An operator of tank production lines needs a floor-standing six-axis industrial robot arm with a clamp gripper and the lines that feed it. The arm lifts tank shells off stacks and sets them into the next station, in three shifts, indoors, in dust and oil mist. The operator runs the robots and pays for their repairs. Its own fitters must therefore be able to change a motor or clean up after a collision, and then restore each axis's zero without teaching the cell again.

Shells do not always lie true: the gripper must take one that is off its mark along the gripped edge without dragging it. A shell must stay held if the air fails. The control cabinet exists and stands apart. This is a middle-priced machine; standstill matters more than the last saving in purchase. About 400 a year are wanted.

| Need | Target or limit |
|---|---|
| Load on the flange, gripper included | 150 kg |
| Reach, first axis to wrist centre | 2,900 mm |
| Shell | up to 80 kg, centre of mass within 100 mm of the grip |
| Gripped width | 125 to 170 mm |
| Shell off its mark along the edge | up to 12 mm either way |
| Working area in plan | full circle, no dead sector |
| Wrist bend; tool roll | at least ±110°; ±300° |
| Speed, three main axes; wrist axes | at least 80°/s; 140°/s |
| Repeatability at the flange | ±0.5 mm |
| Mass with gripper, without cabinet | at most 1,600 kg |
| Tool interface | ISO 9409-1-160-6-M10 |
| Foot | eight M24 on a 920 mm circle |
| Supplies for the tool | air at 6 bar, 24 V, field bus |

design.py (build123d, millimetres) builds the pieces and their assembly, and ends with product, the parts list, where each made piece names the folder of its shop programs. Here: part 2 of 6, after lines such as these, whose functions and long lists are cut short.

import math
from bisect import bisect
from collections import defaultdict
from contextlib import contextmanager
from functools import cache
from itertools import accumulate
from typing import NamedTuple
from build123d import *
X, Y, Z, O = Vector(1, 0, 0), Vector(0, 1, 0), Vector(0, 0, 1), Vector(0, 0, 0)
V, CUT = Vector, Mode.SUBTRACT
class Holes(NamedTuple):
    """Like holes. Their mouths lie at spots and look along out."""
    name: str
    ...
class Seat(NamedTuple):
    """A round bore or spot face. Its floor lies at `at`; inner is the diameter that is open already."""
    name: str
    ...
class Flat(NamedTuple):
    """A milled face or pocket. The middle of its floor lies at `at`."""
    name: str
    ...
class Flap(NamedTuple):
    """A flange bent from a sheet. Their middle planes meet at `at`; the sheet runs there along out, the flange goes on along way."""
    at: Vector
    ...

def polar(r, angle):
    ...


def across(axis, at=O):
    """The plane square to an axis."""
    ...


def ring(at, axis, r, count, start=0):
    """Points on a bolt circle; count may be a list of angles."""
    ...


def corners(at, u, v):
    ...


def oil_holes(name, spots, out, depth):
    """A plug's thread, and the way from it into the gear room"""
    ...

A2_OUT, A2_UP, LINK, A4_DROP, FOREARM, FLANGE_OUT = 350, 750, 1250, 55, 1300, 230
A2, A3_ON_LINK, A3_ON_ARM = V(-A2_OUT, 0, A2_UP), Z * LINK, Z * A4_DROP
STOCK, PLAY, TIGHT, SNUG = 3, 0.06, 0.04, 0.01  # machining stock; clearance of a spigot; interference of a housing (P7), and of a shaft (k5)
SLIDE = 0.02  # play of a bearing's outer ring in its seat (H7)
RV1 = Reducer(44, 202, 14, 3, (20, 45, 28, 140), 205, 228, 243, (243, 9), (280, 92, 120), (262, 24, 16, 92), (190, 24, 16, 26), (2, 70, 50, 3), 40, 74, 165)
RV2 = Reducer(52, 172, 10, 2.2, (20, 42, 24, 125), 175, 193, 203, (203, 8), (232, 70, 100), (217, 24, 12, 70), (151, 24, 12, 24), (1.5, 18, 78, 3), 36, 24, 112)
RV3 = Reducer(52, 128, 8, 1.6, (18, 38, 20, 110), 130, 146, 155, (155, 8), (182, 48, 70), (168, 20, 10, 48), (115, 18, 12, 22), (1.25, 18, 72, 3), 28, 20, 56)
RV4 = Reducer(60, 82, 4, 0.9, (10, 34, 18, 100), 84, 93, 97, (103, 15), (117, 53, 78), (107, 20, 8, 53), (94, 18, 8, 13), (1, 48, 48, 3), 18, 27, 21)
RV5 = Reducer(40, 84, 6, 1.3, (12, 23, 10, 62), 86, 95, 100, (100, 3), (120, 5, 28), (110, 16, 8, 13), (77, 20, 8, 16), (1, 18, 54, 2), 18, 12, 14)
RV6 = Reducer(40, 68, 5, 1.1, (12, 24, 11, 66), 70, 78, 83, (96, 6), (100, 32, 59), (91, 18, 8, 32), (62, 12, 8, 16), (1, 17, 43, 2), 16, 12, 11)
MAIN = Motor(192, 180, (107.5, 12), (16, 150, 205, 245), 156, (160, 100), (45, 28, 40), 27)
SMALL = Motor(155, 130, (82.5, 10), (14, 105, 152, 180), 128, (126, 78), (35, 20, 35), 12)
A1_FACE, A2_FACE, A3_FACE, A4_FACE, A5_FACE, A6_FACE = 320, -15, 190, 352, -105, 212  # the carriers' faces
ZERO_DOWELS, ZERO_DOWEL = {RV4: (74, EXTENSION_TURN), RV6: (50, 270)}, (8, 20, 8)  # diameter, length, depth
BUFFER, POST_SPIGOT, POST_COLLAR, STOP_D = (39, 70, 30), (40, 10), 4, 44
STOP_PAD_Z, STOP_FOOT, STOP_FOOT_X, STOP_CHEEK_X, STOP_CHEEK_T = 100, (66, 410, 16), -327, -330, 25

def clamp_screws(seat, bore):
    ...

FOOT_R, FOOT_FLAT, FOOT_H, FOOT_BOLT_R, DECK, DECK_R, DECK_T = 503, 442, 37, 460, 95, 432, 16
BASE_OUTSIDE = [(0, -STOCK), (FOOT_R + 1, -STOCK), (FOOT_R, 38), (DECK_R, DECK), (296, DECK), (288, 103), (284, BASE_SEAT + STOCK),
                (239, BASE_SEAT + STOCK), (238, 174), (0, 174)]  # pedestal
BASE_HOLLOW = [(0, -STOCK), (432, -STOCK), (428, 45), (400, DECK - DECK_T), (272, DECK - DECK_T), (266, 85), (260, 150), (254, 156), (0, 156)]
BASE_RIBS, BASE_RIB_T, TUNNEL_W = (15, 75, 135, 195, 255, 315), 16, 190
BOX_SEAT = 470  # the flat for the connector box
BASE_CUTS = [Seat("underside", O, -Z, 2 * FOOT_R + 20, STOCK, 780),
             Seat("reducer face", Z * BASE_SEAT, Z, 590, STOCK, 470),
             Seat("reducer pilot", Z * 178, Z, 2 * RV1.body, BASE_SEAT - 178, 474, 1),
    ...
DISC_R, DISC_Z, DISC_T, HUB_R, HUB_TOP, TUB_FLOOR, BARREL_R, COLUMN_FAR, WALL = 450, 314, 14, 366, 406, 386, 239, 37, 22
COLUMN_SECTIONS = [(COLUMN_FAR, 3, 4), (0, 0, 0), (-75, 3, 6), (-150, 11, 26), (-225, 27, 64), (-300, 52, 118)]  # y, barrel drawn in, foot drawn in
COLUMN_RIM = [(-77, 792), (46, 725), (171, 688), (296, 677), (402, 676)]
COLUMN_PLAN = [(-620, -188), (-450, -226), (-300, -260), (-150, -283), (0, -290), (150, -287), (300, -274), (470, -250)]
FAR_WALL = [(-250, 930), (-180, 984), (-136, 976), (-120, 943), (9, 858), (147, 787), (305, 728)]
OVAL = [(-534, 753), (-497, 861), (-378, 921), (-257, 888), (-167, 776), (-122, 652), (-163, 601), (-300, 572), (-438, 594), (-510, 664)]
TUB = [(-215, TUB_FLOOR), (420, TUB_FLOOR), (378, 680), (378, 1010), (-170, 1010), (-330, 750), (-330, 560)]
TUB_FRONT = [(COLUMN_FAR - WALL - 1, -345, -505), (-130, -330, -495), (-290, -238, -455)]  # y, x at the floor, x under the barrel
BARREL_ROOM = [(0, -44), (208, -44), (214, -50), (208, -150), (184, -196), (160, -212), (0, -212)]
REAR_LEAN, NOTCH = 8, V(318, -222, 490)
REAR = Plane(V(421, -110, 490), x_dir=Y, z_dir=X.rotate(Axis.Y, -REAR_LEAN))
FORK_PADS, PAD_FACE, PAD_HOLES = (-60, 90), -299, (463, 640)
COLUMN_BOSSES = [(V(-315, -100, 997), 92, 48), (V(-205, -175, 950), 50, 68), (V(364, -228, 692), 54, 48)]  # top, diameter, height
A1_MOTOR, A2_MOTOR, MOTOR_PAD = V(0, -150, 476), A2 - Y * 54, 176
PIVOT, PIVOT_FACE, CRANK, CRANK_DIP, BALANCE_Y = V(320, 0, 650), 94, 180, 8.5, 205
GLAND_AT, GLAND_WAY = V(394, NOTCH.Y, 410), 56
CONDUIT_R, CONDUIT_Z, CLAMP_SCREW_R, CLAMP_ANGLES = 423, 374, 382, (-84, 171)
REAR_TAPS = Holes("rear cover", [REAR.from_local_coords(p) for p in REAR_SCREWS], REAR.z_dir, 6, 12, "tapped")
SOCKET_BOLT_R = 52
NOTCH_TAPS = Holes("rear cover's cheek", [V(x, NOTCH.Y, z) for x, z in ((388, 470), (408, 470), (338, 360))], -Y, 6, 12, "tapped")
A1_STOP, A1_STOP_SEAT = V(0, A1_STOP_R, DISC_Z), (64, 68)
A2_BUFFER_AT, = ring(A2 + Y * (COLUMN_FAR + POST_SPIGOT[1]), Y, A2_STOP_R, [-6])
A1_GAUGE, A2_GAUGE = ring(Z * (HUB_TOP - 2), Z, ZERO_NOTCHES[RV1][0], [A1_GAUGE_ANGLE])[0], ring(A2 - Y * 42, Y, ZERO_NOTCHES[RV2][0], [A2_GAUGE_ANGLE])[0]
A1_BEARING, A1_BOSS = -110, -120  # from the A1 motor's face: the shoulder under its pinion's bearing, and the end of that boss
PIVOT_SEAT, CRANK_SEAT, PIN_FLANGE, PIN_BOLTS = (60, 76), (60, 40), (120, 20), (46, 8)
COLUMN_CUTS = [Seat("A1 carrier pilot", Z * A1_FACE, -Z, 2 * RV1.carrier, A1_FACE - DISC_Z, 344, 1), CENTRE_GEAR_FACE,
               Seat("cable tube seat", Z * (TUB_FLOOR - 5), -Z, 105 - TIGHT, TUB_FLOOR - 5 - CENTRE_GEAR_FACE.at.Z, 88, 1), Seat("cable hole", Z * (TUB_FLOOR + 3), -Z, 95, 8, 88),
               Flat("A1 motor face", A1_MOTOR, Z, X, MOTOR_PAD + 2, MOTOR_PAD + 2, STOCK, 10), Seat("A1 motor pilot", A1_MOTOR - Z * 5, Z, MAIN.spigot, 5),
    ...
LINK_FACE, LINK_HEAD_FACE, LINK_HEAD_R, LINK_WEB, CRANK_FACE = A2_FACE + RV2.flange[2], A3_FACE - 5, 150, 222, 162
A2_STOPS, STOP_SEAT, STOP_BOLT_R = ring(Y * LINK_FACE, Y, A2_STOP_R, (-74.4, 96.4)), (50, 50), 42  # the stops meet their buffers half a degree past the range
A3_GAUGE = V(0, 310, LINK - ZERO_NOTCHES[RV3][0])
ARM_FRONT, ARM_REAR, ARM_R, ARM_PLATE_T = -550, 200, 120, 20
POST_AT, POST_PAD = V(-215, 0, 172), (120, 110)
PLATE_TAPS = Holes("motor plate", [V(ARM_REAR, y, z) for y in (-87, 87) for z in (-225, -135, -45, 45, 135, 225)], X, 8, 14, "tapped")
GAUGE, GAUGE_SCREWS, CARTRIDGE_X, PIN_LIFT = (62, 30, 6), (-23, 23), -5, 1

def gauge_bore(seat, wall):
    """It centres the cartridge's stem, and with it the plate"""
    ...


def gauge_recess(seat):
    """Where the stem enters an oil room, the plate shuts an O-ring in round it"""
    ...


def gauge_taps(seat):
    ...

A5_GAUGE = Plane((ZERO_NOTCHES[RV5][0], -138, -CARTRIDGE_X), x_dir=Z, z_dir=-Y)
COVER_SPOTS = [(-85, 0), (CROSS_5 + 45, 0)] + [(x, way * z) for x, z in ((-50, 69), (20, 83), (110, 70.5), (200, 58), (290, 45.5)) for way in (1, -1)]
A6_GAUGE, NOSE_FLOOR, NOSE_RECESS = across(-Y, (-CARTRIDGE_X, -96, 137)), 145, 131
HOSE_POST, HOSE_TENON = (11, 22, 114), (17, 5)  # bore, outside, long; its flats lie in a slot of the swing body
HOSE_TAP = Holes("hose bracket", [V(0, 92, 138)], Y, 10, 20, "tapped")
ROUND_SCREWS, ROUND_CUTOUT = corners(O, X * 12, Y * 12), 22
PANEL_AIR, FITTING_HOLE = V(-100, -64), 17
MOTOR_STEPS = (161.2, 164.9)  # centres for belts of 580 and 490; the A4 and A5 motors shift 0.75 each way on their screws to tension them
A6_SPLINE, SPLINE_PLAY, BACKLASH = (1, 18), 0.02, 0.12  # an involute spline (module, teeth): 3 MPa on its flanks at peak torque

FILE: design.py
FLANGE_HOLES = Holes("carrier screws", ring(Z * 221, Z, *RV6.carrier_bolts[:2]), Z, 9, 9, sink=(14, 9))
TOOL_TAPS, TOOL_PIN = Holes("tool", ring(Z * FLANGE_OUT, Z, 80, 6, 30), Z, 10, 22, "tapped through"), Holes("tool pin", ring(Z * FLANGE_OUT, Z, 80, 1), Z, 10, 22, "reamed")
COVER_T, RETAINER = 12, (26, 2)
COVER_CUTS = [Seat("bearing seat", Z * 8, -Z, 28, 8), Seat("relief", Z * 9.5, -Z, 22, 1.5), Holes("screws", [V(*p) for p in COVER_SPOTS], -Z, 5.5, COVER_T)]
EXTENSION_FRONT, EXTENSION_REAR = A4_FACE + RV4.flange[2], FOREARM + ARM_FRONT
EDGE = 0.5
EXTENSION_OUTSIDE = [(116, EXTENSION_FRONT), (117, EXTENSION_FRONT + 1), (ARM_R, 470), (ARM_R, 476 - EDGE), (ARM_R - EDGE, 476), (ARM_R - 1, 476), (ARM_R - 1, 479), (ARM_R - EDGE, 479), (ARM_R, 479 + EDGE),
                     (ARM_R, 690), (119, 699), (116, 706), (111, 711), (94, 714), (94, 738), (ARM_R - EDGE, 738), (ARM_R, 738 + EDGE), (ARM_R, EXTENSION_REAR - EDGE),
                     (ARM_R - EDGE, EXTENSION_REAR), (92 - PLAY, EXTENSION_REAR), (92 - PLAY, EXTENSION_REAR + 7), (91, EXTENSION_REAR + 8)]
EXTENSION_INSIDE = [(98, EXTENSION_FRONT), (RV4.body, EXTENSION_FRONT + 1), (RV4.body, 465), (96, 466), (96, 478), (94, 478), (94, 660), (80, 700), (80, EXTENSION_REAR + 8)]
A4_GAUGE = Plane((114, 0, 464), x_dir=Z, z_dir=X)
A4_OIL = oil_holes("oil", [V(-119.7, 0, 459)], -X, 26)
EXTENSION_CUTS = [Flat("gauge seat", A4_GAUGE.origin, X, Y, 110, 64, 7, 10), gauge_recess(A4_GAUGE), Holes("wrist", ring(Z * EXTENSION_FRONT, Z, *RV4.case_bolts[:2], 9), -Z, 8, 18, "tapped"),
                  Holes("studs", ring(Z * EXTENSION_REAR, Z, 107, 20), Z, 11, 12), gauge_taps(A4_GAUGE), gauge_bore(A4_GAUGE, 18), *A4_OIL]
GAUGE_REACH = {"A1": A1_GAUGE.Z - A1_FACE + RV1.nose[1], "A2": A2_FACE + RV2.nose[1] - A2_GAUGE.Y, "A3": A3_GAUGE.Y - A3_FACE + RV3.nose[1],  # from a cartridge's collar to its mark
               "A4": A4_GAUGE.origin.X + GAUGE[2] - ZERO_DOWELS[RV4][0] - ZERO_DOWEL[0] / 2, "A5": A5_FACE + RV5.flange[1] - A5_GAUGE.origin.Y + GAUGE[2],
               "A6": GAUGE[2] - A6_GAUGE.origin.Y - ZERO_DOWELS[RV6][0] - ZERO_DOWEL[0] / 2}
BAND, BAND_ARC = (RV2.flange[0], 2, 46), 359  # inner radius, sheet, width; it is slit, and springs over the reducer
BAND_SCREWS = [Holes("screw", [way * (BAND[0] + BAND[1]) + Z * 86], way, 6.6, BAND[1] + 0.5) for way in (X.rotate(Axis.Z, a) for a in (7.5, 127.5, 232.5, 352.5))]
A1_STOP_PIN = (1 - A1_STOP_SEAT[1], (A1_STOP_SEAT[0] + 2 * TIGHT, 0), (STOP_D, 76))  # 320 MPa at peak torque
STOP_PIN = (1 - STOP_SEAT[1], (STOP_SEAT[0] + 2 * TIGHT, 0), (STOP_D, 35))  # 110 MPa, and 125 on its seat
ELBOW_STOP = (1 - POST_SPIGOT[1], (POST_SPIGOT[0] - PLAY, 0), (110, 14), (60, 38), (STOP_D, 77))  # 130 MPa
ELBOW_STOP_HOLES = Holes("screws", ring(Z * 14, Z, STOP_BOLT_R, 4, 45), Z, 13.5, 14)
POST_BORE = (1 - POST_SPIGOT[1], (17, 18), (25, 35))
BUFFER_POST = (POST_BORE[0], (POST_SPIGOT[0] - PLAY, 0), (56, POST_COLLAR), (BUFFER[0] + 1, 35)), POST_BORE
PAWL_PIVOT = (-POST_SPIGOT[1], (POST_SPIGOT[0] - PLAY, 34.5), (52, 39)), (-POST_SPIGOT[1], (17, 18), (25, 39))
WRIST_MOTORS = [Y * MOTOR_STEPS[0], -Y * MOTOR_STEPS[1], O]  # A4, A5, A6
MOTOR_PLATE_CUTS = [*[Seat("motor pilot", at, Z, SMALL.spigot + room, ARM_PLATE_T, SMALL.spigot - 4, 1) for at, room in zip(WRIST_MOTORS, (2, 2, 0))],
                    Holes("motors", [p for at in WRIST_MOTORS for p in ring(at + Z * ARM_PLATE_T, Z, SMALL.bolts[0], 4, 45)], Z, 10, ARM_PLATE_T, "tapped through"),
                    Holes("screws", [V(p.Y, p.Z, ARM_PLATE_T) for p in PLATE_TAPS.spots], Z, 9, ARM_PLATE_T)]

# ---- Counterbalance (origin on the pivot, z toward the rod's eye)
# Gas at 90 bar in 2 litres, oil filled to 100 with the link arm upright. Level, the rod is 204 out: 147 bar, 42 kN and 7,200 N m (49 kN in a fast move).
# That carries the link arm and all on it; A2's drive is left with the loaded arm's own moment, at most 4,300 N m of its 5,100.
HEAD = (230, 110, -64, 70)  # high, wide, rear, front
ACCUMULATORS, STAYS, OIL_LEVEL = [V(x, 0, HEAD[2] + 1) for x in (-82, 82)], [V(0, y, HEAD[2]) for y in (-35, 35)], 50
ROLLERS = (50, 80, 40)  # sealed cylindrical roller bearings, 151 kN static: two in the head, one in the eye
HEAD_BORE = Seat("grease room", Y * -HEAD[1] / 2, Y, 68, HEAD[1])
HEAD_SEATS = [Seat("bearing seat", way * (HEAD[1] / 2 - ROLLERS[2]), way, ROLLERS[1] - 2 * SNUG, ROLLERS[2], HEAD_BORE.d, 1) for way in (Y, -Y)]
PORTS = [Holes("accumulators", ACCUMULATORS, -Z, 18, 16, "tapped", fine=1.5), Holes("gauge", [V(1 - HEAD[0] / 2, 0, OIL_LEVEL)], -X, 20, 12, "tapped", fine=1.5),
         Holes("fill valve", [V(HEAD[0] / 2 - 1, 0, OIL_LEVEL)], X, 10, 12, "tapped", fine=1)]  # ISO 9974-1
PORT_FACES = [Seat("spot face", p, h.out, h.d + 14, 1) for h in PORTS for p in h.spots]
HEAD_GREASE = [Holes("nipple", [Z * HEAD[2]], -Z, 6, 7, "tapped"), Holes("grease way", [Z * HEAD[2]], -Z, 4, 31)]
HEAD_STAYS = Holes("stays", STAYS, -Z, 8, 14, "tapped")
HEAD_HOLES = [*PORTS, *HEAD_GREASE, HEAD_STAYS, Holes("oil ways", ACCUMULATORS, -Z, 10, OIL_LEVEL - HEAD[2] - 1, "blind"),
              Holes("cross way", PORTS[1].spots, -X, 15, 207, "blind"), Holes("fill way", PORTS[2].spots, X, 4, 24, "blind"),
              Holes("oil pipe", [V(76, 0, HEAD[3])], Z, 12.2, HEAD[3] - OIL_LEVEL, "blind")]
BARREL = (102, 70, HEAD[3], 375)  # outside, ground bore, from, to
PIPE_PORT = V(BARREL[0] / 2, 0, 330)
BARREL_HOLES = [Holes("gland", ring(Z * 375, Z, 42.5, 8, 22.5), Z, 8, 18, "tapped"), Holes("oil port", [PIPE_PORT], X, 12.2, 18), Holes("vent", [V(-BARREL[0] / 2, 0, 82)], -X, 4, 17)]
OIL_PIPE, PIPE_BEND, PIPE = [V(76, 0, 60), V(76, 0, PIPE_PORT.Z), V(38, 0, PIPE_PORT.Z)], 24, (12, 2)
GLAND = (338, (BARREL[1] - PLAY, 350), (63.6, 355.2), (BARREL[1] - PLAY, 375), (100, 390)), (338, (46, 348), (36.1, 390))
GLAND_HOLES = Holes("screws", ring(Z * 390, Z, 42.5, 8, 22.5), Z, 9, 15)
PISTON, PISTON_SEAL = ((-405, (69.9, -395), (62, -387), (69.9, -375)), (-405, (16.5, -385.5), (24, -379), (28.8, -375))), (62, 71.2, 8)
ROD_D, ROD = 36, (-375, -90)
ROD_STEPS = (ROD[0] - 10, (24 - PLAY, ROD[0]), (ROD_D, ROD[1]))  # its spigot is the inner wall of the O-ring's groove
ROD_TAPS = [Holes("piston", [Z * ROD_STEPS[0]], -Z, 16, 38, "tapped"), Holes("eye", [Z * ROD[1]], Z, 24, 32, "tapped")]
EYE_R, EYE_W, EYE_TAP = 52, ROLLERS[2], Holes("rod", [Z * ROD[1]], -Z, 24, 30, "tapped")
EYE_BORE, EYE_FLANK = Seat("bearing seat", Y * -EYE_W / 2, Y, HEAD_SEATS[0].d, EYE_W, 0, 1), X.rotate(Axis.Y, 18)
EYE_GREASE = [Holes("nipple", [EYE_FLANK * EYE_R], EYE_FLANK, 6, EYE_R - ROLLERS[1] / 2 + 1, "tapped through")]
JOURNAL, PIVOT_SPACER = ROLLERS[0] - SLIDE, (51, 58, HEAD[1] - 2 * ROLLERS[2])
PIVOT_PIN = (PIVOT_FACE - PIVOT_SEAT[1] + 2, (PIVOT_SEAT[0] + TIGHT, PIVOT_FACE), (PIN_FLANGE[0], PIVOT_FACE + PIN_FLANGE[1]), (68, BALANCE_Y - HEAD[1] / 2 - 3),
             (58, BALANCE_Y - HEAD[1] / 2), (JOURNAL, BALANCE_Y + HEAD[1] / 2 - 0.5))
CRANK_PIN = (CRANK_FACE - CRANK_SEAT[1] + 1, (CRANK_SEAT[0] + TIGHT, CRANK_FACE), (PIN_FLANGE[0], CRANK_FACE + PIN_FLANGE[1]),
             (58, BALANCE_Y - EYE_W / 2), (JOURNAL, BALANCE_Y + EYE_W / 2 - 0.5))
PIN_WASHER, HOOD_LID_T = (58, 6), 3
HOOD, HOOD_Z, HOOD_WALL, HOOD_EDGE = (330, 208, 78), (-222, 330), 4, 7  # high, wide, radius of the ridges
HOOD_SLOPE, HOOD_CREASE, HOOD_TAPER, LID_RIM = 36, 8, (-100, 6), 6  # the roofs' angle to the sides, and the crease's radius; where the near side begins to draw in, and its angle
HOOD_DISH = (V(0, -152, -200), 88, 145)  # middle, radius and half length of the oval that is pressed into the near side
HOOD_CUTS = [Flat("mouth", Z * (HOOD_Z[1] - HOOD_WALL - 1), Z, X, 304, 146, HOOD_WALL + 1, 69),
             Flat("pin slot", V(0, -HOOD[1] / 2 + 32, 175), -Y, Z, 350, 126, 32, 10), Holes("stays", [V(p.X, p.Y, HOOD_Z[0]) for p in STAYS], -Z, 9, HOOD_WALL),
             Seat("slot's end", Y * (8 - HOOD[1] / 2), -Y, 128, 8)]
STAY = (HOOD_Z[0] + HOOD_WALL, (16, HEAD[2]))
STAY_TAPS = [Holes("screw", [Z * z], way, 8, 16, "tapped") for z, way in ((STAY[0], -Z), (HEAD[2], Z))]

# ---- Cable ways
CONDUIT_D, HOSE_D = 79, 55.5
CONDUIT_INSERT = (63.5, CONDUIT_D + 1, 17)  # the loop over A2 is a size thinner, to bend; inserts grip its ends in holder and socket
SOCKET = (0, (124, 8), (92, 40)), (0, (64, 8), (CONDUIT_D, 40))
SOCKET_HOLES = Holes("screws", ring(Z * 8, Z, SOCKET_BOLT_R, 3, 60), Z, 6.6, 8)
CLAMP_W, CLAMP_R, CLAMP_FOOT = 38, 54, DISC_Z + DISC_T - CONDUIT_Z
CLAMP_LATCH, CLAMP_RIB, CLAMP_WINDOW = (60, 14), 7, (24, 22)  # how far out and up the latch side stands; its rim ribs; the window over it
CLAMP_TAPS = Holes("screws", [V(CLAMP_SCREW_R - CONDUIT_R, CLAMP_FOOT, CLAMP_W / 2 + k) for k in (-7, 7)], -Y, 6, 13, "tapped through")
# The rear cover is a folded pan. Its near wall runs on into the column's notch as a cheek, which carries the conduit's collar
REAR_COVER, REAR_COVER_T, REAR_COVER_H = (NOTCH.Y - REAR.origin.Y - 1, 133, -155, 164), 2, 26  # the middles of its walls: near, far, lower, upper
REAR_PANEL = Plane(REAR.from_local_coords((sum(REAR_COVER[:2]) / 2, sum(REAR_COVER[2:]) / 2, REAR_COVER_H - REAR_COVER_T / 2)), x_dir=Y, z_dir=REAR.z_dir)
PANEL_FLAT = [REAR_COVER[k + 1] - REAR_COVER[k] - 3 * REAR_COVER_T for k in (0, 2)]
REAR_WALLS = [Flap(REAR_PANEL.origin + out * way * (PANEL_FLAT[k] + 3 * REAR_COVER_T) / 2, out * way, -REAR.z_dir, PANEL_FLAT[1 - k], REAR_COVER_H - REAR_COVER_T / 2)
              for k, out in ((1, REAR.y_dir), (0, Y)) for way in (1, -1)]
REAR_CHEEK = [(NOTCH.X + 2, NOTCH.Z - 2), (NOTCH.X + 2, DISC_Z + DISC_T + 3)]
REAR_COVER_HOLES = [Holes("screws", [p + REAR.z_dir * REAR_COVER_H for p in REAR_TAPS.spots], REAR.z_dir, 7, REAR_COVER_T),
                    Holes("cheek screws", NOTCH_TAPS.spots, Y, 7, REAR_COVER_T), Holes("cables", [GLAND_AT], Y, GLAND_WAY + 6, REAR_COVER_T)]
COVER_COLLAR, CONDUIT_CUFF = (90, 100, 10), (CONDUIT_D, 90.6, 40)

# ---- Dress pack (tray frame: origin over the post, on the tray's underside)
TRAY_AT, TRAY_TILT, TRAY, TRAY_T = V(POST_AT.X, 0, 297), 7, (-268, 290, -280, 170), 4
TRAY_SECTION = [(TRAY[3], TRAY_T / 2), (TRAY[2] + TRAY_T / 2, TRAY_T / 2), (TRAY[2] + TRAY_T / 2, -36)]
FOOT_T, POST_TUBE, POST_WALL, POST_R, HEAD_PLATE = 8, 40, 6, 8, (110, 100)
HEAD_TAPS = Holes("tray", corners(Z * FOOT_T, X * 42, Y * 37), Z, 8, FOOT_T, "tapped through")
POST_LENGTH = TRAY_AT.Z - POST_AT.Z - FOOT_T - FOOT_T / math.cos(math.radians(TRAY_TILT))
POST_CLAMP = Plane((0, -POST_TUBE / 2, 48), x_dir=Z, z_dir=-Y)
POST_CLAMP_TAPS = Holes("cable clamp", clamp_screws(POST_CLAMP, 30), -Y, 6, POST_WALL, "tapped through")
RING_AT, RING_ARM = V(-350, POST_PAD[1] / 2, 190), [(40, -30), (150, -6), (150, 18), (40, 18)]
RING_TAPS = Holes("conduit socket", ring(Z * FOOT_T, Z, SOCKET_BOLT_R, 3, 60), Z, 6, FOOT_T, "tapped through")
# The interface plate stands round the arm like a C (x outward, y up, z toward the wrist). One flange lies on the post's foot, the other slopes forward
INTERFACE_LEAN, INTERFACE_T, INTERFACE_BEND, INTERFACE_THROAT = 4, 4, 6, ((0, 4), 146)
INTERFACE = Plane(X * -271, x_dir=-Y, z_dir=(-X).rotate(Axis.Y, -INTERFACE_LEAN))
INTERFACE_FACE = [(28, 168), (92, 168), (92, 204), (225, 204), (282, 55), (276, -36), (174, -36), (174, -128), (88, -206), (44, -202), (28, -150)]
INTERFACE_FOOT = Flap(INTERFACE.from_local_coords((56, (POST_AT.Z + FOOT_T + INTERFACE_T / 2) / INTERFACE.y_dir.Z)), INTERFACE.y_dir, X, 56, 126)
INTERFACE_SHELF = Flap(INTERFACE.from_local_coords((229, -50)), -INTERFACE.y_dir, (-X).rotate(Axis.Y, -27), 94, 152)
SHELF = Plane(INTERFACE_SHELF.at, x_dir=INTERFACE_SHELF.way, z_dir=Y.cross(INTERFACE_SHELF.way)).offset(INTERFACE_T / 2)


def behind_interface(x, y, way=1):
    """A place on the plate's rear face; its x looks up, or down."""
    return Plane(INTERFACE.from_local_coords((x, y, -INTERFACE_T / 2)), x_dir=INTERFACE.y_dir * way, z_dir=-INTERFACE.z_dir)


AIR_SEAT, BUS_SEAT = (SHELF.shift_origin(SHELF.from_local_coords(p)) for p in ((126, 21), (44, -17)))
SUPPLY_SEAT, COUPLING_SEAT, INTERFACE_TIES = behind_interface(150, 172), behind_interface(232, 40), {"tab": behind_interface(88, -165, -1), "plate": behind_interface(214, 107)}
BUS_SOCKET, BUS_MOUTH = (-26, (23, 0), (21, 30), (17, 42)), 16  # M23; z from the underside of its flange
SUPPLY_SOCKET, SUPPLY_MOUTH, SUPPLY_SCREWS = (-26, (35, 0), (40, 40)), 28, corners(O, X * 20, Y * 20)  # M40
SUPPLY_PLUG, SUPPLY_OUTLET = (0, (44, 16), (48, 48), (38, 78), (42, 106)), V(-30, 0, 93)
AIR_COUPLING, COUPLING_STUD = (-34, (18, -26), (22, 36), (17, 52)), 44  # a body along x, on a stud so high
HOSE_NIPPLE = (18, (22, 40), (18, 50), (28, 62), (18, 66)), (18, (12, 34), (6, 66))  # on the air fitting's tail, with its clip
COUPLING_TAP = Holes("stud", [O], -Z, 8, 14, "tapped through")
INTERFACE_HOLES = [Holes(name, [seat.origin], seat.z_dir, d, INTERFACE_T) for name, seat, d in (
    ("air", AIR_SEAT, FITTING_HOLE), ("bus", BUS_SEAT, 24), ("supply", SUPPLY_SEAT, 36), ("coupling", COUPLING_SEAT, 9), *((name, seat, 5.5) for name, seat in INTERFACE_TIES.items()))]
INTERFACE_TAPS = [Holes("socket screws", [seat.from_local_coords(p) for p in spots], seat.z_dir, d, INTERFACE_T, "tapped through") for seat, spots, d in ((BUS_SEAT, ROUND_SCREWS, 3), (SUPPLY_SEAT, SUPPLY_SCREWS, 4))]
VALVE_PLATE_AT, VALVE_PLATE = V(188, TRAY[2], 8), (204, 208, 4)
VALVE_PLATE_SCREWS, REGULATORS = [V(-5, -30), V(92, -30)], [V(-48, -40), V(58, -40)]
REGULATOR_SCREWS, REGULATOR_FOOT = [V(0, -34), V(-34, 18)], 4.6
REGULATOR_HOLES = Holes("regulators", [at + p + Z * VALVE_PLATE[2] for at in REGULATORS for p in REGULATOR_SCREWS] + [V(x, 78, VALVE_PLATE[2]) for x in (-35, 35)], Z, 5.5, VALVE_PLATE[2])
VALVE_BLOCK, IO_BOX, BLOCK_SCREWS = V(-108, -240, TRAY_T), V(-220, -236, TRAY_T), [V(-30, 48), V(30, 48)]
HOUSING, HOUSING_AT, HOUSING_H, HOUSING_WALL, HOUSING_RIM = [(-300, 70), (500, 130)], V(0, 20, 88), 62, 3, 18
HOUSING_SCREWS = [V(x, way * y) for x, y in ((-180, 89), (250, 121)) for way in (1, -1)]
HOUSING_HOLES = [Holes("rim", [p + Z * HOUSING_WALL for p in HOUSING_SCREWS], Z, 6.6, HOUSING_WALL), Holes("collar and rod holder", [V(x, 0, HOUSING_H) for x in (-285, 313)], Z, 6.6, HOUSING_WALL + 0.5),
                 Holes("hose inlet", [V(150, -104, 22)], -Y, 25, 18)]
PILLAR = (0, (14, HOUSING_AT.Z - HOUSING_WALL - TRAY_T))
PILLAR_TAPS = [Holes("screw", [Z * z], way, 6, 14, "tapped") for z, way in ((0, -Z), (PILLAR[1][1], Z))]
INLET_GROMMET = (16.6, HOUSING_HOLES[2].d + 0.6, 16)
HOUSING_BORE, HOSE_WAY = 2 * (HOUSING_H - HOUSING_WALL) - 0.4, 60
COLLAR = (-26, (HOUSING_BORE, 0.5), (130, 40), (118, 58), (140, 72)), (-26, (68, 40), (74, 62), (84, 72))
# The hose runs freely through the collar. A slide grips it inside the housing, and two springs draw it back with 44 to 128 N
HOSE_STROKE, SLIDE_RODS, SLIDE_ROD = 360, [X * 44, X * -44], (12, 16, 606)
HOSE_SLIDE, ROD_HOLDER = ((-600, (110, -550)), (-600, (HOSE_D, -550))), ((-626, (HOUSING_BORE, -600)), (-626, (HOSE_WAY, -600)))
SLIDE_SPRING = (1.6, 21, 72, 700, COLLAR[0][0] - HOSE_SLIDE[0][1][1])  # wire, outside, coils, free and fitted length
SLIDE_STOP = (*SLIDE_ROD[:2], SLIDE_SPRING[4] - HOSE_STROKE + 16)  # two of them; with the rods they cage the hose
SLIDE_STOP_HOLES = Holes("stops", [p.rotate(Axis.Z, 90) + Z * HOSE_SLIDE[0][1][1] for p in SLIDE_RODS], Z, 15.85, 16.2, "blind")
SLIDE_HOLES = Holes("rods", [p + Z * HOSE_SLIDE[0][1][1] for p in SLIDE_RODS], Z, 16.3, 50)
COLLAR_RODS, HOLDER_RODS = (Holes("rods", [p + Z * z for p in SLIDE_RODS], way, 16.1, 16.2, "blind") for z, way in ((COLLAR[0][0], -Z), (ROD_HOLDER[0][1][1], Z)))
HOLDER_TAPS = [Holes("housing", [way * (HOUSING_H - HOUSING_WALL) - Z * 613], way, 6, 16, "tapped") for way in (Y, -Y)]
COLLAR_TAPS = [Holes("housing", [way * (HOUSING_H - HOUSING_WALL) - Z * 15], way, 6, 16, "tapped") for way in (Y, -Y)]
TRAY_HOLES = [Holes("valve plate", [VALVE_PLATE_AT + V(p.X, 0, p.Y) for p in VALVE_PLATE_SCREWS + REGULATOR_HOLES.spots[1:4:2]], -Y, 5.5, TRAY_T),
              Holes("valves", [at + p for at in (VALVE_BLOCK, IO_BOX) for p in BLOCK_SCREWS], Z, 5.5, TRAY_T)]

# ---- Gripper (z from the wrist centre, the jaws open along y)
ADAPTER = (224, (100 - PLAY, FLANGE_OUT), (200, 244))
ADAPTER_HOLES = Holes("flange screws", ring(Z * 244, Z, 80, 6, 30), Z, 11, 14)
ADAPTER_SLOT = Flat("pin slot", V(80, 0, FLANGE_OUT - 0.5), Z, X, 13, 10.02, 14.5, 5)  # radial, so that the pin sets the angle alone
# The gripper floats 15 each way along x on two ball rails, and so finds its load. Two air cylinders bring it back to the middle and hold it there with 1,150 N:
# each has a loose piston, which drives its rod out as far as half the stroke. Vented, they let it float.
SLIDE_TOP, RAIL_Z, CARRIER_Z, FLOAT, CENTRING_Z = 278, 310, 346, 15, 314
HEAD_BLOCK, SLIDE_PLATE, CARRIER_PLATE = ((-110, -102, 244), (110, 102, SLIDE_TOP)), ((-120, -104, SLIDE_TOP), (120, 104, RAIL_Z)), ((-152, -106, CARRIER_Z), (152, 106, 378))
END_BLOCK, END_BLOCK_T = [(84, 245), (104, 288), (104, RAIL_Z), (44, RAIL_Z), (24, 340)], 30  # half of its outline
STACK_SCREWS, END_SCREWS = corners(O, X * 94, Y * 84), [V(0, y, 294) for y in (-42, 42)]
RAILS, RAIL, RAIL_SCREWS = [V(0, y, RAIL_Z) for y in (-62, 62)], (230, 23, 22), [X * x for x in (-90, -30, 30, 90)]  # ISO 12090-1, size 25: long, wide, high
CARRIAGE, CARRIAGE_GAP, CARRIAGE_CAP = (92, 70, CARRIER_Z - RAIL_Z), 4, 15
RAIL_HOLES = Holes("screws", [p + Z * 13 for p in RAIL_SCREWS], Z, 7, 13, sink=(11, 9))
CARRIAGE_TAPS = Holes("carrier", corners(Z * CARRIAGE[2], X * 22.5, Y * 28.5), Z, 8, 14, "tapped through")
DOG, DOG_FLAT, DOG_Y, INNER_DOG = (-13, (34, 13)), 15, 89, 82  # round stops: the inner four hang under the carrier plate, the outer four stand on the end blocks
OUTER_DOG = INNER_DOG + FLOAT + math.sqrt(DOG[1][0] ** 2 - (CARRIER_Z - RAIL_Z - 2 * DOG_FLAT) ** 2)
DOG_CUTS = [Flat("flat", X * -DOG_FLAT, -X, Z, 50, 20, 2), Holes("screw", [X * 8], X, 6.6, 8 + DOG_FLAT, sink=(11, 9))]
CENTRE_BLOCK, CENTRE_SCREWS = ((-60, -22, 302), (60, 22, CARRIER_Z)), [X * -22, X * 22]
CENTRE_BLOCK_CUTS = [Holes("screws", [p + Z * 317 for p in CENTRE_SCREWS], -Z, 11, CARRIER_Z - 317, sink=(18, 15)),
                     *[Holes("piston rod", [way * CENTRE_BLOCK[1][0] + Z * CENTRING_Z], way, 8, 14, "tapped") for way in (X, -X)]]
CENTRING_CYLINDER, ROD_REACH = ((-24, (20, 0), (56, 34)), (-24, (12 + PLAY, 31), (0, 34))), SLIDE_PLATE[1][0] + END_BLOCK_T - CENTRE_BLOCK[1][0]
CENTRING_ROD = (-ROD_REACH - 12, (8, -ROD_REACH), (12, 14))
GRIP_BODY, GRIP_SCREWS = ((-128, -118, 378), (128, 118, 478)), corners(O, X * 100, Y * 80)
HEAD_BLOCK_CUTS = [Holes("flange screws", ring(Z * 261, Z, 80, 6, 30), Z, 11, 17, sink=(18, SLIDE_TOP - 261)), Holes("slide plate", [p + Z * SLIDE_TOP for p in STACK_SCREWS], Z, 10, 26, "tapped"),
                   *[Flat("waist", V(0, y, HEAD_BLOCK[0][2]), Z, X, 154, 40, SLIDE_TOP - HEAD_BLOCK[0][2], 8.5) for y in (-112, 112)]]
SLIDE_PLATE_CUTS = [Holes("head block", [p + Z * 298 for p in STACK_SCREWS], Z, 11, 20, sink=(18, 12)), Holes("rails", [at + p for at in RAILS for p in RAIL_SCREWS], Z, 6, 14, "tapped"),
                    *[Holes("end block", [p + way * SLIDE_PLATE[1][0] for p in END_SCREWS], way, 10, 22, "tapped") for way in (X, -X)],
                    Flat("groove", Z * 300, Z, X, 270, 48, 10), *[Flat("rebate", V(0, y, SLIDE_TOP + 9), -Z, X, 270, 20, 9) for y in (-104, 104)]]
TIE_TAP, TIE_AT = Holes("tie mount", [V(22, 58, END_BLOCK[0][1])], -Z, 5, 10, "tapped"), V(0, -20, 5)
END_BLOCK_CUTS = [Holes("stops", [V(OUTER_DOG - SLIDE_PLATE[1][0], y, RAIL_Z) for y in (-DOG_Y, DOG_Y)], Z, 6, 14, "tapped"), Holes("screws", [p + X * 26 for p in END_SCREWS], X, 11, 26, sink=(18, 4)),
                  Holes("centring cylinder", [V(END_BLOCK_T, 0, CENTRING_Z)], X, 20, END_BLOCK_T, "tapped through", fine=1.5), TIE_TAP]
CARRIER_PLATE_CUTS = [Holes("carriages", [at + p + Z * 13 for at in RAILS for p in CARRIAGE_TAPS.spots], Z, 9, 13, sink=(15, 19)),
                      Holes("stops", corners(Z * CARRIER_Z, X * INNER_DOG, Y * DOG_Y), -Z, 6, 14, "tapped"), Holes("centre block", [p + Z * CARRIER_Z for p in CENTRE_SCREWS], -Z, 10, 22, "tapped through"),
                      Holes("gripper", [p + Z * 378 for p in GRIP_SCREWS], Z, 10, 23, "tapped"), Flat("channel", Z * 368, Z, Y, 240, 136, 10)]
SIDE_PLATE, SIDE_PLATE_Z = (268, 102, 12), 430
SIDE_PLATE_HOLES = [Holes("screws", corners(Z * SIDE_PLATE[2], X * 37, Y * 37), Z, 11, SIDE_PLATE[2]),
                    Holes("edge screws", [V(x, y, SIDE_PLATE[2]) for x in (-121, 121) for y in (-34, 0, 34)], Z, 6.6, SIDE_PLATE[2])]
# A jaw is milled from one plate (z from its outer face inward). Its neck is thinned between two ribs, into which the finger's screws go from behind
JAW_Y, JAW_T, JAW_STROKE, FINGER, FINGER_FLANGE = 112, 36, 40, (50, 100), (115, 23)
JAW_NECK, JAW_BLADE, JAW_RIBS, JAW_RIB_W, JAW_DEEP = (145, 484), (168, 539, 720), (-100, 100), 18, 24  # half width and levels of neck and blade; depth of the pockets
JAW_RECESS, JAW_TONGUE, JAW_STEP = (159, 636, 690), (32, 658), (-66, 8)

ROLLER, ROLLER_AT, ROLLER_PIN = (-158.8, (22, 158.8)), V(0, 673, 8), (8, 50, 139)  # it rides down the next stack; it turns on its pins, but has no joint of its own
ROLLER_HOLES = [Holes("pin", [way * ROLLER[1][1]], way, ROLLER_PIN[0] + 0.2, 22, "blind") for way in (Z, -Z)]
JAW_SENSOR, SENSOR_AT, LEAD_HOLE = (-44, (8, 0), (11, 13)), V(0, 645, 6), Holes("lead", [V(-54, 531, JAW_DEEP)], -Z, 8, JAW_T - JAW_DEEP)  # it looks through the pad at the load


def jaw_pocket(name, x0, x1, y0, y1, deep=JAW_DEEP):
    return Flat(name, V((x0 + x1) / 2, (y0 + y1) / 2, deep), -Z, X, abs(x1 - x0), y1 - y0, deep, 5.5)


JAW_POCKETS = [*[jaw_pocket("shoulder", x + way * JAW_RIB_W / 2, way * (JAW_BLADE[0] + 8), JAW_NECK[1] - 12, JAW_BLADE[1]) for x, way in zip(JAW_RIBS, (-1, 1))],
               *[jaw_pocket("neck", x, JAW_RIBS[1] - JAW_RIB_W / 2, JAW_NECK[1] - 12, JAW_BLADE[1], deep) for x, deep in ((JAW_RIBS[0] + JAW_RIB_W / 2, JAW_STEP[1]), (JAW_STEP[0], JAW_DEEP))],
               jaw_pocket("recess", -JAW_RECESS[0], JAW_RECESS[0], JAW_TONGUE[1], JAW_RECESS[2]),
               *[jaw_pocket("bay", way * JAW_TONGUE[0], way * JAW_RECESS[0], JAW_RECESS[1], JAW_TONGUE[1] + 12) for way in (-1, 1)],
               jaw_pocket("sensor seat", -13, 13, SENSOR_AT.Y - 7, SENSOR_AT.Y + 7, SENSOR_AT.Z)]
JAW_TAPS = Holes("finger", [V(x, y, JAW_T) for x in JAW_RIBS for y in (494, 516)], Z, 10, 24, "tapped")
LIP_TAPS = Holes("lip", [V(x, y, JAW_T) for x in (-105, 105) for y in (623, 706)], Z, 8, 16, "tapped")
JAW_HOLES = [JAW_TAPS, LIP_TAPS, Holes("lip screws' ends", [V(p.X, p.Y) for p in LIP_TAPS.spots], -Z, 9, 17, "blind"), LEAD_HOLE,
             Holes("sensor way", [V(0, SENSOR_AT.Y, JAW_T)], Z, 9, 16, "blind"), Holes("sensor", [SENSOR_AT], -Z, 8, 14, "tapped through", fine=1),
             Holes("spare", [V(x, 697) for x in (-7.5, 7.5)], -Z, 4, 8, "tapped"),
             *[Holes("roller pin", [ROLLER_AT + way * JAW_BLADE[0]], way, ROLLER_PIN[0], JAW_BLADE[0] - JAW_RECESS[0], "reamed") for way in (X, -X)]]
JAW_LIP, JAW_LIP_AT, JAW_PAD_T = (320, 140, 6), V(0, 676), 10  # its rubber pad holds 2 x 3,000 N x 0.6 by friction
PAD_GROOVES = [Flat("oil groove", V(0, y, JAW_PAD_T - 3), Z, X, JAW_LIP[0] + 10, 3, 4) for y in range(622, 728, 21)]  # they let oil out from under the rubber
GRIP_PORTS, HOLDING_VALVE = Holes("air", [V(GRIP_BODY[1][0], y, 410) for y in (60, 35)], X, 10, 9, "tapped through", fine=1), (-8, (10, 0), (20, 24))
# The hose's ring stands on the swing body, beyond the belt cover, and is turned toward the elbow
HOSE_ARM, HOSE_ARM_FACE = Plane((0, HOSE_TAP.spots[0].Y + HOSE_POST[2] + FOOT_T / 2, 0), x_dir=X, z_dir=-Y), [(-22, 116), (20, 116), (88, 150), (100, 150), (100, 194), (70, 194), (-22, 156)]
HOSE_NECK, HOSE_RING, HOSE_RING_WAY = Flap(HOSE_ARM.from_local_coords((122, 172)), X, X.rotate(Axis.Z, 30), 44, 84), (68, 80, 40), 62
HOSE_SEAT = Plane(HOSE_NECK.at + HOSE_NECK.way * HOSE_NECK.length, x_dir=HOSE_NECK.way, z_dir=Z.cross(HOSE_NECK.way)).offset(FOOT_T / 2)
POST_FLATS = [Flat("flat", way * HOSE_TENON[0] / 2 + Z * (HOSE_TENON[1] - 8), way, Y, 40, 16, 3) for way in (X, -X)]


# ---- Features

def turn(profile, axis=Z, at=O, mode=Mode.ADD):
    """Revolves (radius, height) points about an axis."""
    plane = across(axis, at)
    outline = Wire.make_polygon([plane.from_local_coords((r, 0, h)) for r, h in profile])
    return revolve(Face(outline), Axis(at, axis), mode=mode)


def rod(d, start, end, axis=Z, at=O, mode=Mode.ADD, d_end=None):
    return turn([(0, start), (d / 2, start), ((d_end or d) / 2, end), (0, end)], axis, at, mode)


def contour(steps, inside=False, edge=0.5):
    """(radius, z) points of the steps (z0, (d, z1), (d, z2), ...), with every outer edge chamfered."""
    start, *rows = steps
    way, points = -1 if inside else 1, []
    for k, (d, end) in enumerate(rows):
        r = d / 2
        first = d and (k == 0 or way * (d - rows[k - 1][0]) > 2 * edge and not inside)
        last = d and (k == len(rows) - 1 or way * (d - rows[k + 1][0]) > 2 * edge and not inside)
        points += [(r - way * edge, start), (r, start + edge)] if first else [(r, start)]
        points += [(r, end - edge), (r - way * edge, end)] if last else [(r, end)]
        start = end
    return points


def stepped(outside, inside=None):
    """A turned body from its outer and inner steps."""
    bore = contour(inside, True) if inside else [(0, outside[0]), (0, outside[-1][1])]
    on_axis = [k for k, (r, z) in enumerate(bore) if r == 0]
    return turn(contour(outside) + [p for k, p in enumerate(bore) if k not in on_axis[1:-1]][::-1])


def side(y):
    """The x-z plane at y; it extrudes toward -y."""
    return Plane.XZ.offset(-y)


def outline(points):
    face = Face(Wire.make_polygon(points))
    return face if face.normal_at().Z > 0 else -face


def oblong(first, second, grow=0):
    """The face round two circles (x, radius) on the x axis."""
    (x0, r0), (x1, r1) = ((x, r + grow) for x, r in (first, second))
    angle = math.degrees(math.acos((r0 - r1) / (x1 - x0)))
    a, b, c, d = (V(x, 0) + V(*polar(r, way * angle)) for x, r, way in ((x0, r0, 1), (x0, r0, -1), (x1, r1, -1), (x1, r1, 1)))
    return Face(Wire([Edge.make_three_point_arc(a, (x0 - r0, 0), b), Edge.make_line(b, c), Edge.make_three_point_arc(c, (x1 + r1, 0), d), Edge.make_line(d, a)]))


def hole_shape(h):
    r = h.d / 2
    top = [(0, h.sink[1]), (h.sink[0] / 2, h.sink[1]), (h.sink[0] / 2, 0), (r, 0)] if h.sink[0] else [(0, 0), (r, 0)]
    if h.kind == "tapped":
        core, deep = (h.d - h.pitch) / 2, h.depth + 3 * h.pitch
        end = [(r, -h.depth), (core, -h.depth), (core, -deep), (0, -deep - core * math.tan(math.radians(20)))]
    else:
        end = [(r, -h.depth), (0, -h.depth - r * math.tan(math.radians(31)) * (h.kind == "blind"))]
    return turn(top + end, mode=Mode.PRIVATE)


def machine(*cuts):
    """Takes seats, flats and holes out of the part that is being built."""
    for c in cuts:
        if isinstance(c, Holes):
            shape = hole_shape(c)
            add([across(c.out, p) * shape for p in c.spots], mode=CUT)
        elif isinstance(c, Seat):
            mouth = [(c.d / 2, c.high - c.lead), (c.d / 2 + c.lead, c.high)] if c.lead else [(c.d / 2, c.high)]
            turn([(0, 0), (c.d / 2, 0), *mouth, (0, c.high)], c.out, c.at, CUT)
        else:
            face = Face.make_rect(c.length, c.width)
            face = face.fillet_2d(c.r, face.vertices()) if c.r else face
            extrude(Plane(c.at, x_dir=c.along, z_dir=c.out) * face, c.high, mode=CUT)


def section(x, y0, y1, z0, z1, n, slope):
    """The outline across X at x: y0 to y1 wide at z = 0, z0 to z1 high. n: 2 an ellipse, 6 nearly square. Both halves lean in by slope, the draft."""
    y, half, edges = (y0 + y1) / 2, (y1 - y0) / 2, []
    for high in (z1, z0):
        lean = min(slope * abs(high), 0.6 * half)
        turns = [k * math.pi / 400 for k in range(401)]
        rise = [abs(math.sin(t)) ** (2 / n) if 0 < k < 400 else 0 for k, t in enumerate(turns)]
        fine = [V(x, y + (half - lean * r) * math.copysign(abs(math.cos(t)) ** (2 / n), math.cos(t)), high * r) for t, r in zip(turns, rise)]
        run = [0, *accumulate((b - a).length for a, b in zip(fine, fine[1:]))]
        spots = [(bisect(run, s := run[-1] * k / 16) - 1, s) for k in range(1, 16)]
        points = [fine[0], *(fine[i] + (fine[i + 1] - fine[i]) * ((s - run[i]) / (run[i + 1] - run[i])) for i, s in spots), fine[-1]]
        ways = [V(0, -lean, way * high).normalized() * (run[-1] / 16) for way in (1, -1)]
        edges.append(Edge.make_spline(points, ways, parameters=list(range(17)), scale=False))
    return Wire(edges)


def even(rows, count=20):
    """Rows at even steps, on curves that pass through the given ones and never overshoot them."""
    steps = [math.hypot(b[0] - a[0], max(abs(v - u) for u, v in zip(a[1:5], b[1:5]))) for a, b in zip(rows, rows[1:])]
    rates = [[(v - u) / h for u, v in zip(a, b)] for a, b, h in zip(rows, rows[1:], steps)]
    slopes = [rates[0], *([2 * p * q / (p + q) if p * q > 0 else 0 for p, q in zip(a, b)] for a, b in zip(rates, rates[1:])), rates[-1]]
    out = []
    for i in range(count):
        s, k = i * sum(steps) / (count - 1), 0
        while k < len(steps) - 1 and s > steps[k]:
            s, k = s - steps[k], k + 1
        t, h = s / steps[k], steps[k]
        out.append([(1 + 2 * t) * (1 - t) ** 2 * a + t * (1 - t) ** 2 * h * p + t * t * (3 - 2 * t) * b + t * t * (t - 1) * h * q
                    for a, b, p, q in zip(rows[k], rows[k + 1], slopes[k], slopes[k + 1])])
    return out


def body(rows, at=Plane.XY, count=20, draft=1.5):
    """A smooth solid along X through rows (x, y0, y1, z0, z1, n), parted at z = 0."""
    return Solid.make_loft([at * section(*r, math.tan(math.radians(draft))) for r in even(rows, count)])


def gear_face(module, teeth, backlash=BACKLASH, clear=0):
    """An involute spur gear of 20 degrees, with a tooth on +x. clear: the room at roots and tips of a splined bore."""
    pitch = module * teeth / 2
    base, root, tip = pitch * math.cos(math.radians(20)), pitch - 1.25 * module + clear, pitch + module + clear

    def roll(r):
        angle = math.acos(min(base / r, 1))
        return math.degrees(math.tan(angle) - angle)

    half = 90 / teeth - math.degrees(backlash / 2 / pitch) + roll(pitch)
    low = max(base, root)
    edges = []
    for k in range(teeth):
        mid = 360 * k / teeth
        up, down = ([polar(r, mid + way * (half - roll(r))) for r in (root, low, (low + tip) / 2, tip)] for way in (-1, 1))
        edges += [Edge.make_line(*flank[:2]) for flank in (up, down) if low > root]
        edges += [Edge.make_three_point_arc(*up[1:]), Edge.make_line(up[3], down[3]), Edge.make_three_point_arc(*down[1:]),
                  Edge.make_line(down[0], polar(root, mid + 360 / teeth - half + roll(root)))]
    face = Face(Wire(edges))
    return face if face.normal_at().Z > 0 else -face


def cut_teeth(module, teeth, start, end):
    gaps = Face(Wire.make_circle(module * (teeth / 2 + 1) + 0.5), [gear_face(module, teeth).outer_wire()])
    extrude(Plane.XY.offset(start) * gaps, end - start, dir=Z, mode=CUT)


# ---- Castings: the skin, the cored rooms, and the piece as machined

@cache
def base_hollow():
    with BuildPart() as part:
        turn(BASE_HOLLOW)
        with BuildSketch(Plane.XZ):
            with Locations((0, -STOCK)):
                Trapezoid(2 * FOOT_FLAT - 44, 200, 87, align=(Align.CENTER, Align.MIN))
        extrude(amount=FOOT_R, both=True, mode=Mode.INTERSECT)
        with BuildSketch(Plane.XZ.offset(380)):
            with Locations((0, -STOCK)):
                Trapezoid(TUNNEL_W, 72, 80, align=(Align.CENTER, Align.MIN))
        extrude(amount=140)
        for angle in BASE_RIBS:
            with BuildSketch(Plane(V(*polar(235, angle + 45), 22), x_dir=V(*polar(1, angle + 135)), z_dir=V(*polar(1, angle + 45)))):
                Polygon((-BASE_RIB_T / 2, 0), (BASE_RIB_T / 2, 0), (BASE_RIB_T / 2 + 4, 130), (-BASE_RIB_T / 2 - 4, 130), align=None)
            extrude(amount=210, mode=CUT)
    return part.part


@cache
def base_skin():
    with BuildPart() as part:
        turn(BASE_OUTSIDE)
        with BuildSketch(Plane.XZ):
            with Locations((0, -STOCK)):
                Trapezoid(2 * FOOT_FLAT, 220, 88, align=(Align.CENTER, Align.MIN))
        extrude(amount=FOOT_R + 5, both=True, mode=Mode.INTERSECT)
        split(bisect_by=side(-BOX_SEAT), keep=Keep.BOTTOM)
        for z, grow in ((DECK - 1, 8), (STOP_PAD_Z + STOCK - 1, 4)):  # pad of the A1 stop
            with BuildSketch(Plane.XY.offset(z)), Locations((STOP_FOOT_X, 0)):
                RectangleRounded(STOP_FOOT[0] + grow, STOP_FOOT[1] + grow, 14)
        loft()
    return part.part


def base_casting():
    return base_skin() - base_hollow()


def make_base_frame():
    with BuildPart() as part:
        add(base_casting())
        machine(*BASE_CUTS)
    return part.part


def column_outline(y, barrel_in, foot_in):
    """The column seen from the side, at y."""
    draft = abs(y) * 0.02 - 6
    low, front, high = (V(A2.X, A2.Z) + V(*polar(BARREL_R - barrel_in, a)) for a in (222, 140, 58))
    rim = [V(x, z - draft) for x, z in COLUMN_RIM]
    toe, heel = V(-345 + foot_in, DISC_Z + 4), V(452, DISC_Z + 4)
    edges = [Edge.make_three_point_arc(low, front, high), Edge.make_spline([high, *rim], [V(*polar(1, -32)), X]), Edge.make_line(rim[-1], heel),
             Edge.make_line(heel, toe), Edge.make_spline([toe, low], [V(*polar(1, 112 + foot_in / 8)), V(*polar(1, 132))])]
    return side(y) * Wire(edges)


@cache
def column_skin():
    with BuildPart() as part:
        add(Solid.make_loft([column_outline(*row) for row in COLUMN_SECTIONS]))
        with BuildSketch(Plane.XY.offset(DISC_Z)):
            with BuildLine():
                face = Spline(*COLUMN_PLAN)
                Polyline(face @ 1, (470, -400), (-620, -400), face @ 0)
            make_face()
        extrude(amount=800, mode=CUT)
        near = part.faces().sort_by(Axis.Y)[0]
        fillet([e for e in near.edges() if e.center().Z > DISC_Z + 20 and e.center().X < 380], 11)
        turn([(0, DISC_Z), (DISC_R, DISC_Z), (DISC_R, DISC_Z + DISC_T - 4), (DISC_R - 4, DISC_Z + DISC_T), (HUB_R + 6, DISC_Z + DISC_T),
              (HUB_R, DISC_Z + DISC_T + 6), (HUB_R - 10, HUB_TOP - 8), (HUB_R - 18, HUB_TOP), (0, HUB_TOP)])
        with BuildSketch(side(COLUMN_FAR)):  # the far wall stands higher
            with BuildLine():
                Spline(*FAR_WALL[3:])
                Polyline(FAR_WALL[-1], (FAR_WALL[-1][0], 600), (FAR_WALL[0][0], 600), *FAR_WALL[:4])
            make_face()
        extrude(amount=WALL, dir=-Y)
        add(column_hump())
        rod(74, -POST_SPIGOT[1] - 2, STOCK, Y, A2_BUFFER_AT, d_end=72)
        for x in FORK_PADS:  # pads for the fork pocket
            pad = oblong((TUB_FLOOR - 30, 35), (PAD_HOLES[1], 25))
            loft([Plane(V(x, y, 0), x_dir=Z, z_dir=Y) * face for y, face in ((PAD_FACE, pad), (PAD_FACE + 18, oblong((TUB_FLOOR - 30, 35), (PAD_HOLES[1], 25), 12)))])
            rod(30, PAD_FACE - 3, PAD_FACE, Y, V(x, 0, PAD_HOLES[1]), d_end=34)
        with BuildSketch(side(-280)):
            with BuildLine():
                bow = Spline((298, TUB_FLOOR), (308, 560), (340, 632), (385, 655))
                Polyline(bow @ 1, (420, TUB_FLOOR), bow @ 0)
            make_face()
        extrude(amount=28, dir=Y)
        with Locations((272, -292, 385)):
            block = Box(76, 60, 120, mode=Mode.PRIVATE)
        add(block.solid().fillet(12, block.edges()))
        for at, d, high in COLUMN_BOSSES:
            rod(d + 16, -high, 0, Z, at, d_end=d)
    return part.part


@cache
def column_hump():
    with BuildPart() as part:
        turn([(0, -235), (30, -235), (62, -110), (78, 0), (76, COLUMN_FAR + 4), (68, COLUMN_FAR + 20), (66, PIVOT_FACE + STOCK), (0, PIVOT_FACE + STOCK)], Y, PIVOT)
    return part.part


@cache
def column_tub():
    """The open tub round the A1 motor, with the cable ways that leave it."""
    with BuildPart() as part:
        with BuildSketch(side(COLUMN_FAR - WALL)) as profile:
            add(outline(TUB))
            fillet(profile.vertices().group_by(Axis.Y)[0], 6)
        extrude(amount=330)
        loft([side(y) * outline([(low, TUB_FLOOR + 2), (-190, TUB_FLOOR + 2), (-190, 600), (high, 600)]) for y, low, high in TUB_FRONT], ruled=True)
        with BuildSketch(Plane.XY.offset(DISC_Z)):
            with BuildLine():
                wall = Spline(*[(x, y + WALL) for x, y in COLUMN_PLAN])
                Polyline(wall @ 1, (470, -400), (-620, -400), wall @ 0)
            make_face()
        extrude(amount=800, mode=CUT)
        with Locations((NOTCH.X - 18, NOTCH.Y + 20, NOTCH.Z + 18)):
            Box(200, 200, 200, align=(Align.MIN, Align.MAX, Align.MAX), mode=CUT)
        turn([(0, -300), (205, -300), (226, -225), (240, -150), (244, COLUMN_FAR), (0, COLUMN_FAR)], Y, A2, CUT)
        hump = turn([(0, -260), (34, -260), (66, -110), (82, 0), (82, COLUMN_FAR), (0, COLUMN_FAR)], Y, PIVOT, Mode.PRIVATE)
        add(hump - Pos(PIVOT + V(-3, -240, -107)) * Solid.make_box(120, 244, 110), mode=CUT)
        for (at, d, _), depth in zip(COLUMN_BOSSES[1:], (74, 36)):
            rod(d + 20, -depth, 10, Z, at, CUT)
        turn([(0, -250), (14, -250), (50, -110), (62, 8), (21, 12), (21, PIVOT_FACE + 20), (0, PIVOT_FACE + 20)], Y, PIVOT)  # the hump is a shell, open below
        for size, top in ((MAIN.square + 2, -2), (MOTOR_PAD, STOCK)):
            with BuildSketch(Plane(A1_MOTOR + Z * top)):
                RectangleRounded(size, size, 12)
            extrude(amount=-32, mode=CUT)
        rod(116, -110, -30, Z, A1_MOTOR, CUT, 120)  # the motor's pad stands on a neck
        with BuildSketch(side(0)):  # arch over the cable tube
            with Locations((0, TUB_FLOOR + 76)):
                RectangleRounded(110, 150, 6)
        extrude(amount=56, dir=Y)
        with BuildSketch(side(-80)):  # window for the A2 motor's cables
            with Locations(Pos(A2.X, A2.Z) * Rot(0, 0, -29) * Pos(226, 0)):
                RectangleRounded(90, 200, 20)
        extrude(amount=168)
        rod(GLAND_WAY, -10, 40, Y, GLAND_AT)
        with BuildSketch(REAR.offset(-40)):
            with Locations((34, -10)):
                RectangleRounded(130, 150, 25)
        extrude(amount=60)
    return part.part


@cache
def column_oval():
    """The opening round the A2 motor."""
    with BuildPart() as part:
        turn(BARREL_ROOM, Y, A2)
        rod(266, A2_MOTOR.Y - STOCK, 0, Y, A2, CUT, 272)
        rod(45, A2_MOTOR.Y - 10, A2_FACE - 2, Y, A2, d_end=44)
        walls = []
        for y, size in ((-75, 0.975), (-310, 1.01)):
            points = [V(A2.X + (x - A2.X) * size, y, A2.Z + (z - A2.Z) * size) for x, z in OVAL]
            walls.append(Face(Wire([Edge.make_spline(points, periodic=True)])))
        loft(walls)
    return part.part


@cache
def column_underside():
    """The gear room and the hollow ring round it"""
    with BuildPart() as part:
        rod(2 * (HUB_R - WALL), DISC_Z - 20, HUB_TOP - WALL, d_end=2 * (HUB_R - WALL) - 16)
        slab((295, NOTCH.Y + WALL - 1, DISC_Z - 20), (425, COLUMN_FAR - WALL - 1, TUB_FLOOR - WALL))
        with Locations((272, -268, DISC_Z + 40)):
            Box(50, 76, 130)
        with Locations((0, -124, TUB_FLOOR - WALL)):
            Box(900, 322, 90, align=(Align.CENTER, Align.CENTER, Align.MIN), mode=CUT)
        turn([(174, 200), (212, 200), (210, 500), (0, 500), (0, TUB_FLOOR - WALL), (175, TUB_FLOOR - WALL)], mode=CUT)  # the gear room's wall and its closed ceiling
        add(rod(280, DISC_Z, HUB_TOP - WALL, mode=Mode.PRIVATE, d_end=276).split(side(75), Keep.BOTTOM))
        rod(100, A1_BOSS, -60, Z, A1_MOTOR, CUT, 106)
        rod(66, A1_BOSS, 20, Z, A1_MOTOR, d_end=69)
        rod(A1_STOP_SEAT[0] + 36, 0, 80, Z, A1_STOP, CUT, A1_STOP_SEAT[0] + 42)
        rod(A1_STOP_SEAT[0] - 5, -10, A1_STOP_SEAT[1] + 1, Z, A1_STOP, d_end=A1_STOP_SEAT[0] - 8)
        rod(90, DISC_Z, TUB_FLOOR + 10, d_end=88)
        rod(56, A1_FACE - A1_GAUGE.Z, -10, Z, A1_GAUGE, CUT, 60)
    return part.part


@cache
def column_outside():
    with BuildPart() as part:
        add(column_skin())
        rod(2 * RV2.body + 8, A2_FACE + 5, COLUMN_FAR + 1, Y, A2, CUT, 2 * RV2.body + 12)
        rod(256, A2_FACE - 2, 0, Y, A2, CUT, 258)
        with BuildSketch(side(NOTCH.Y)) as notch:
            with Locations((NOTCH.X, DISC_Z + DISC_T)):
                Rectangle(200, NOTCH.Z - DISC_Z - DISC_T, align=Align.MIN)
            fillet(notch.vertices().group_by(Axis.Y)[-1], 10)
        extrude(amount=150, mode=CUT)
        with BuildSketch(Plane.XY.offset(DISC_Z)):
            with Locations((NOTCH.X, NOTCH.Y)):
                Rectangle(200, 150, align=(Align.MIN, Align.MAX))
            Circle(DISC_R + 1, mode=CUT)
        extrude(amount=DISC_T + 1, mode=CUT)
        split(bisect_by=REAR, keep=Keep.BOTTOM)
    return part.part


@cache
def column_casting():
    with BuildPart() as part:
        add(column_outside())
        for room in (column_oval(), column_tub(), column_underside()):
            add(room, mode=CUT)
    return part.part


def make_column():
    with BuildPart() as part:
        add(column_casting())
        machine(*COLUMN_CUTS)
    return part.part


LINK_PLANE = Plane(O, x_dir=Z, z_dir=-X)
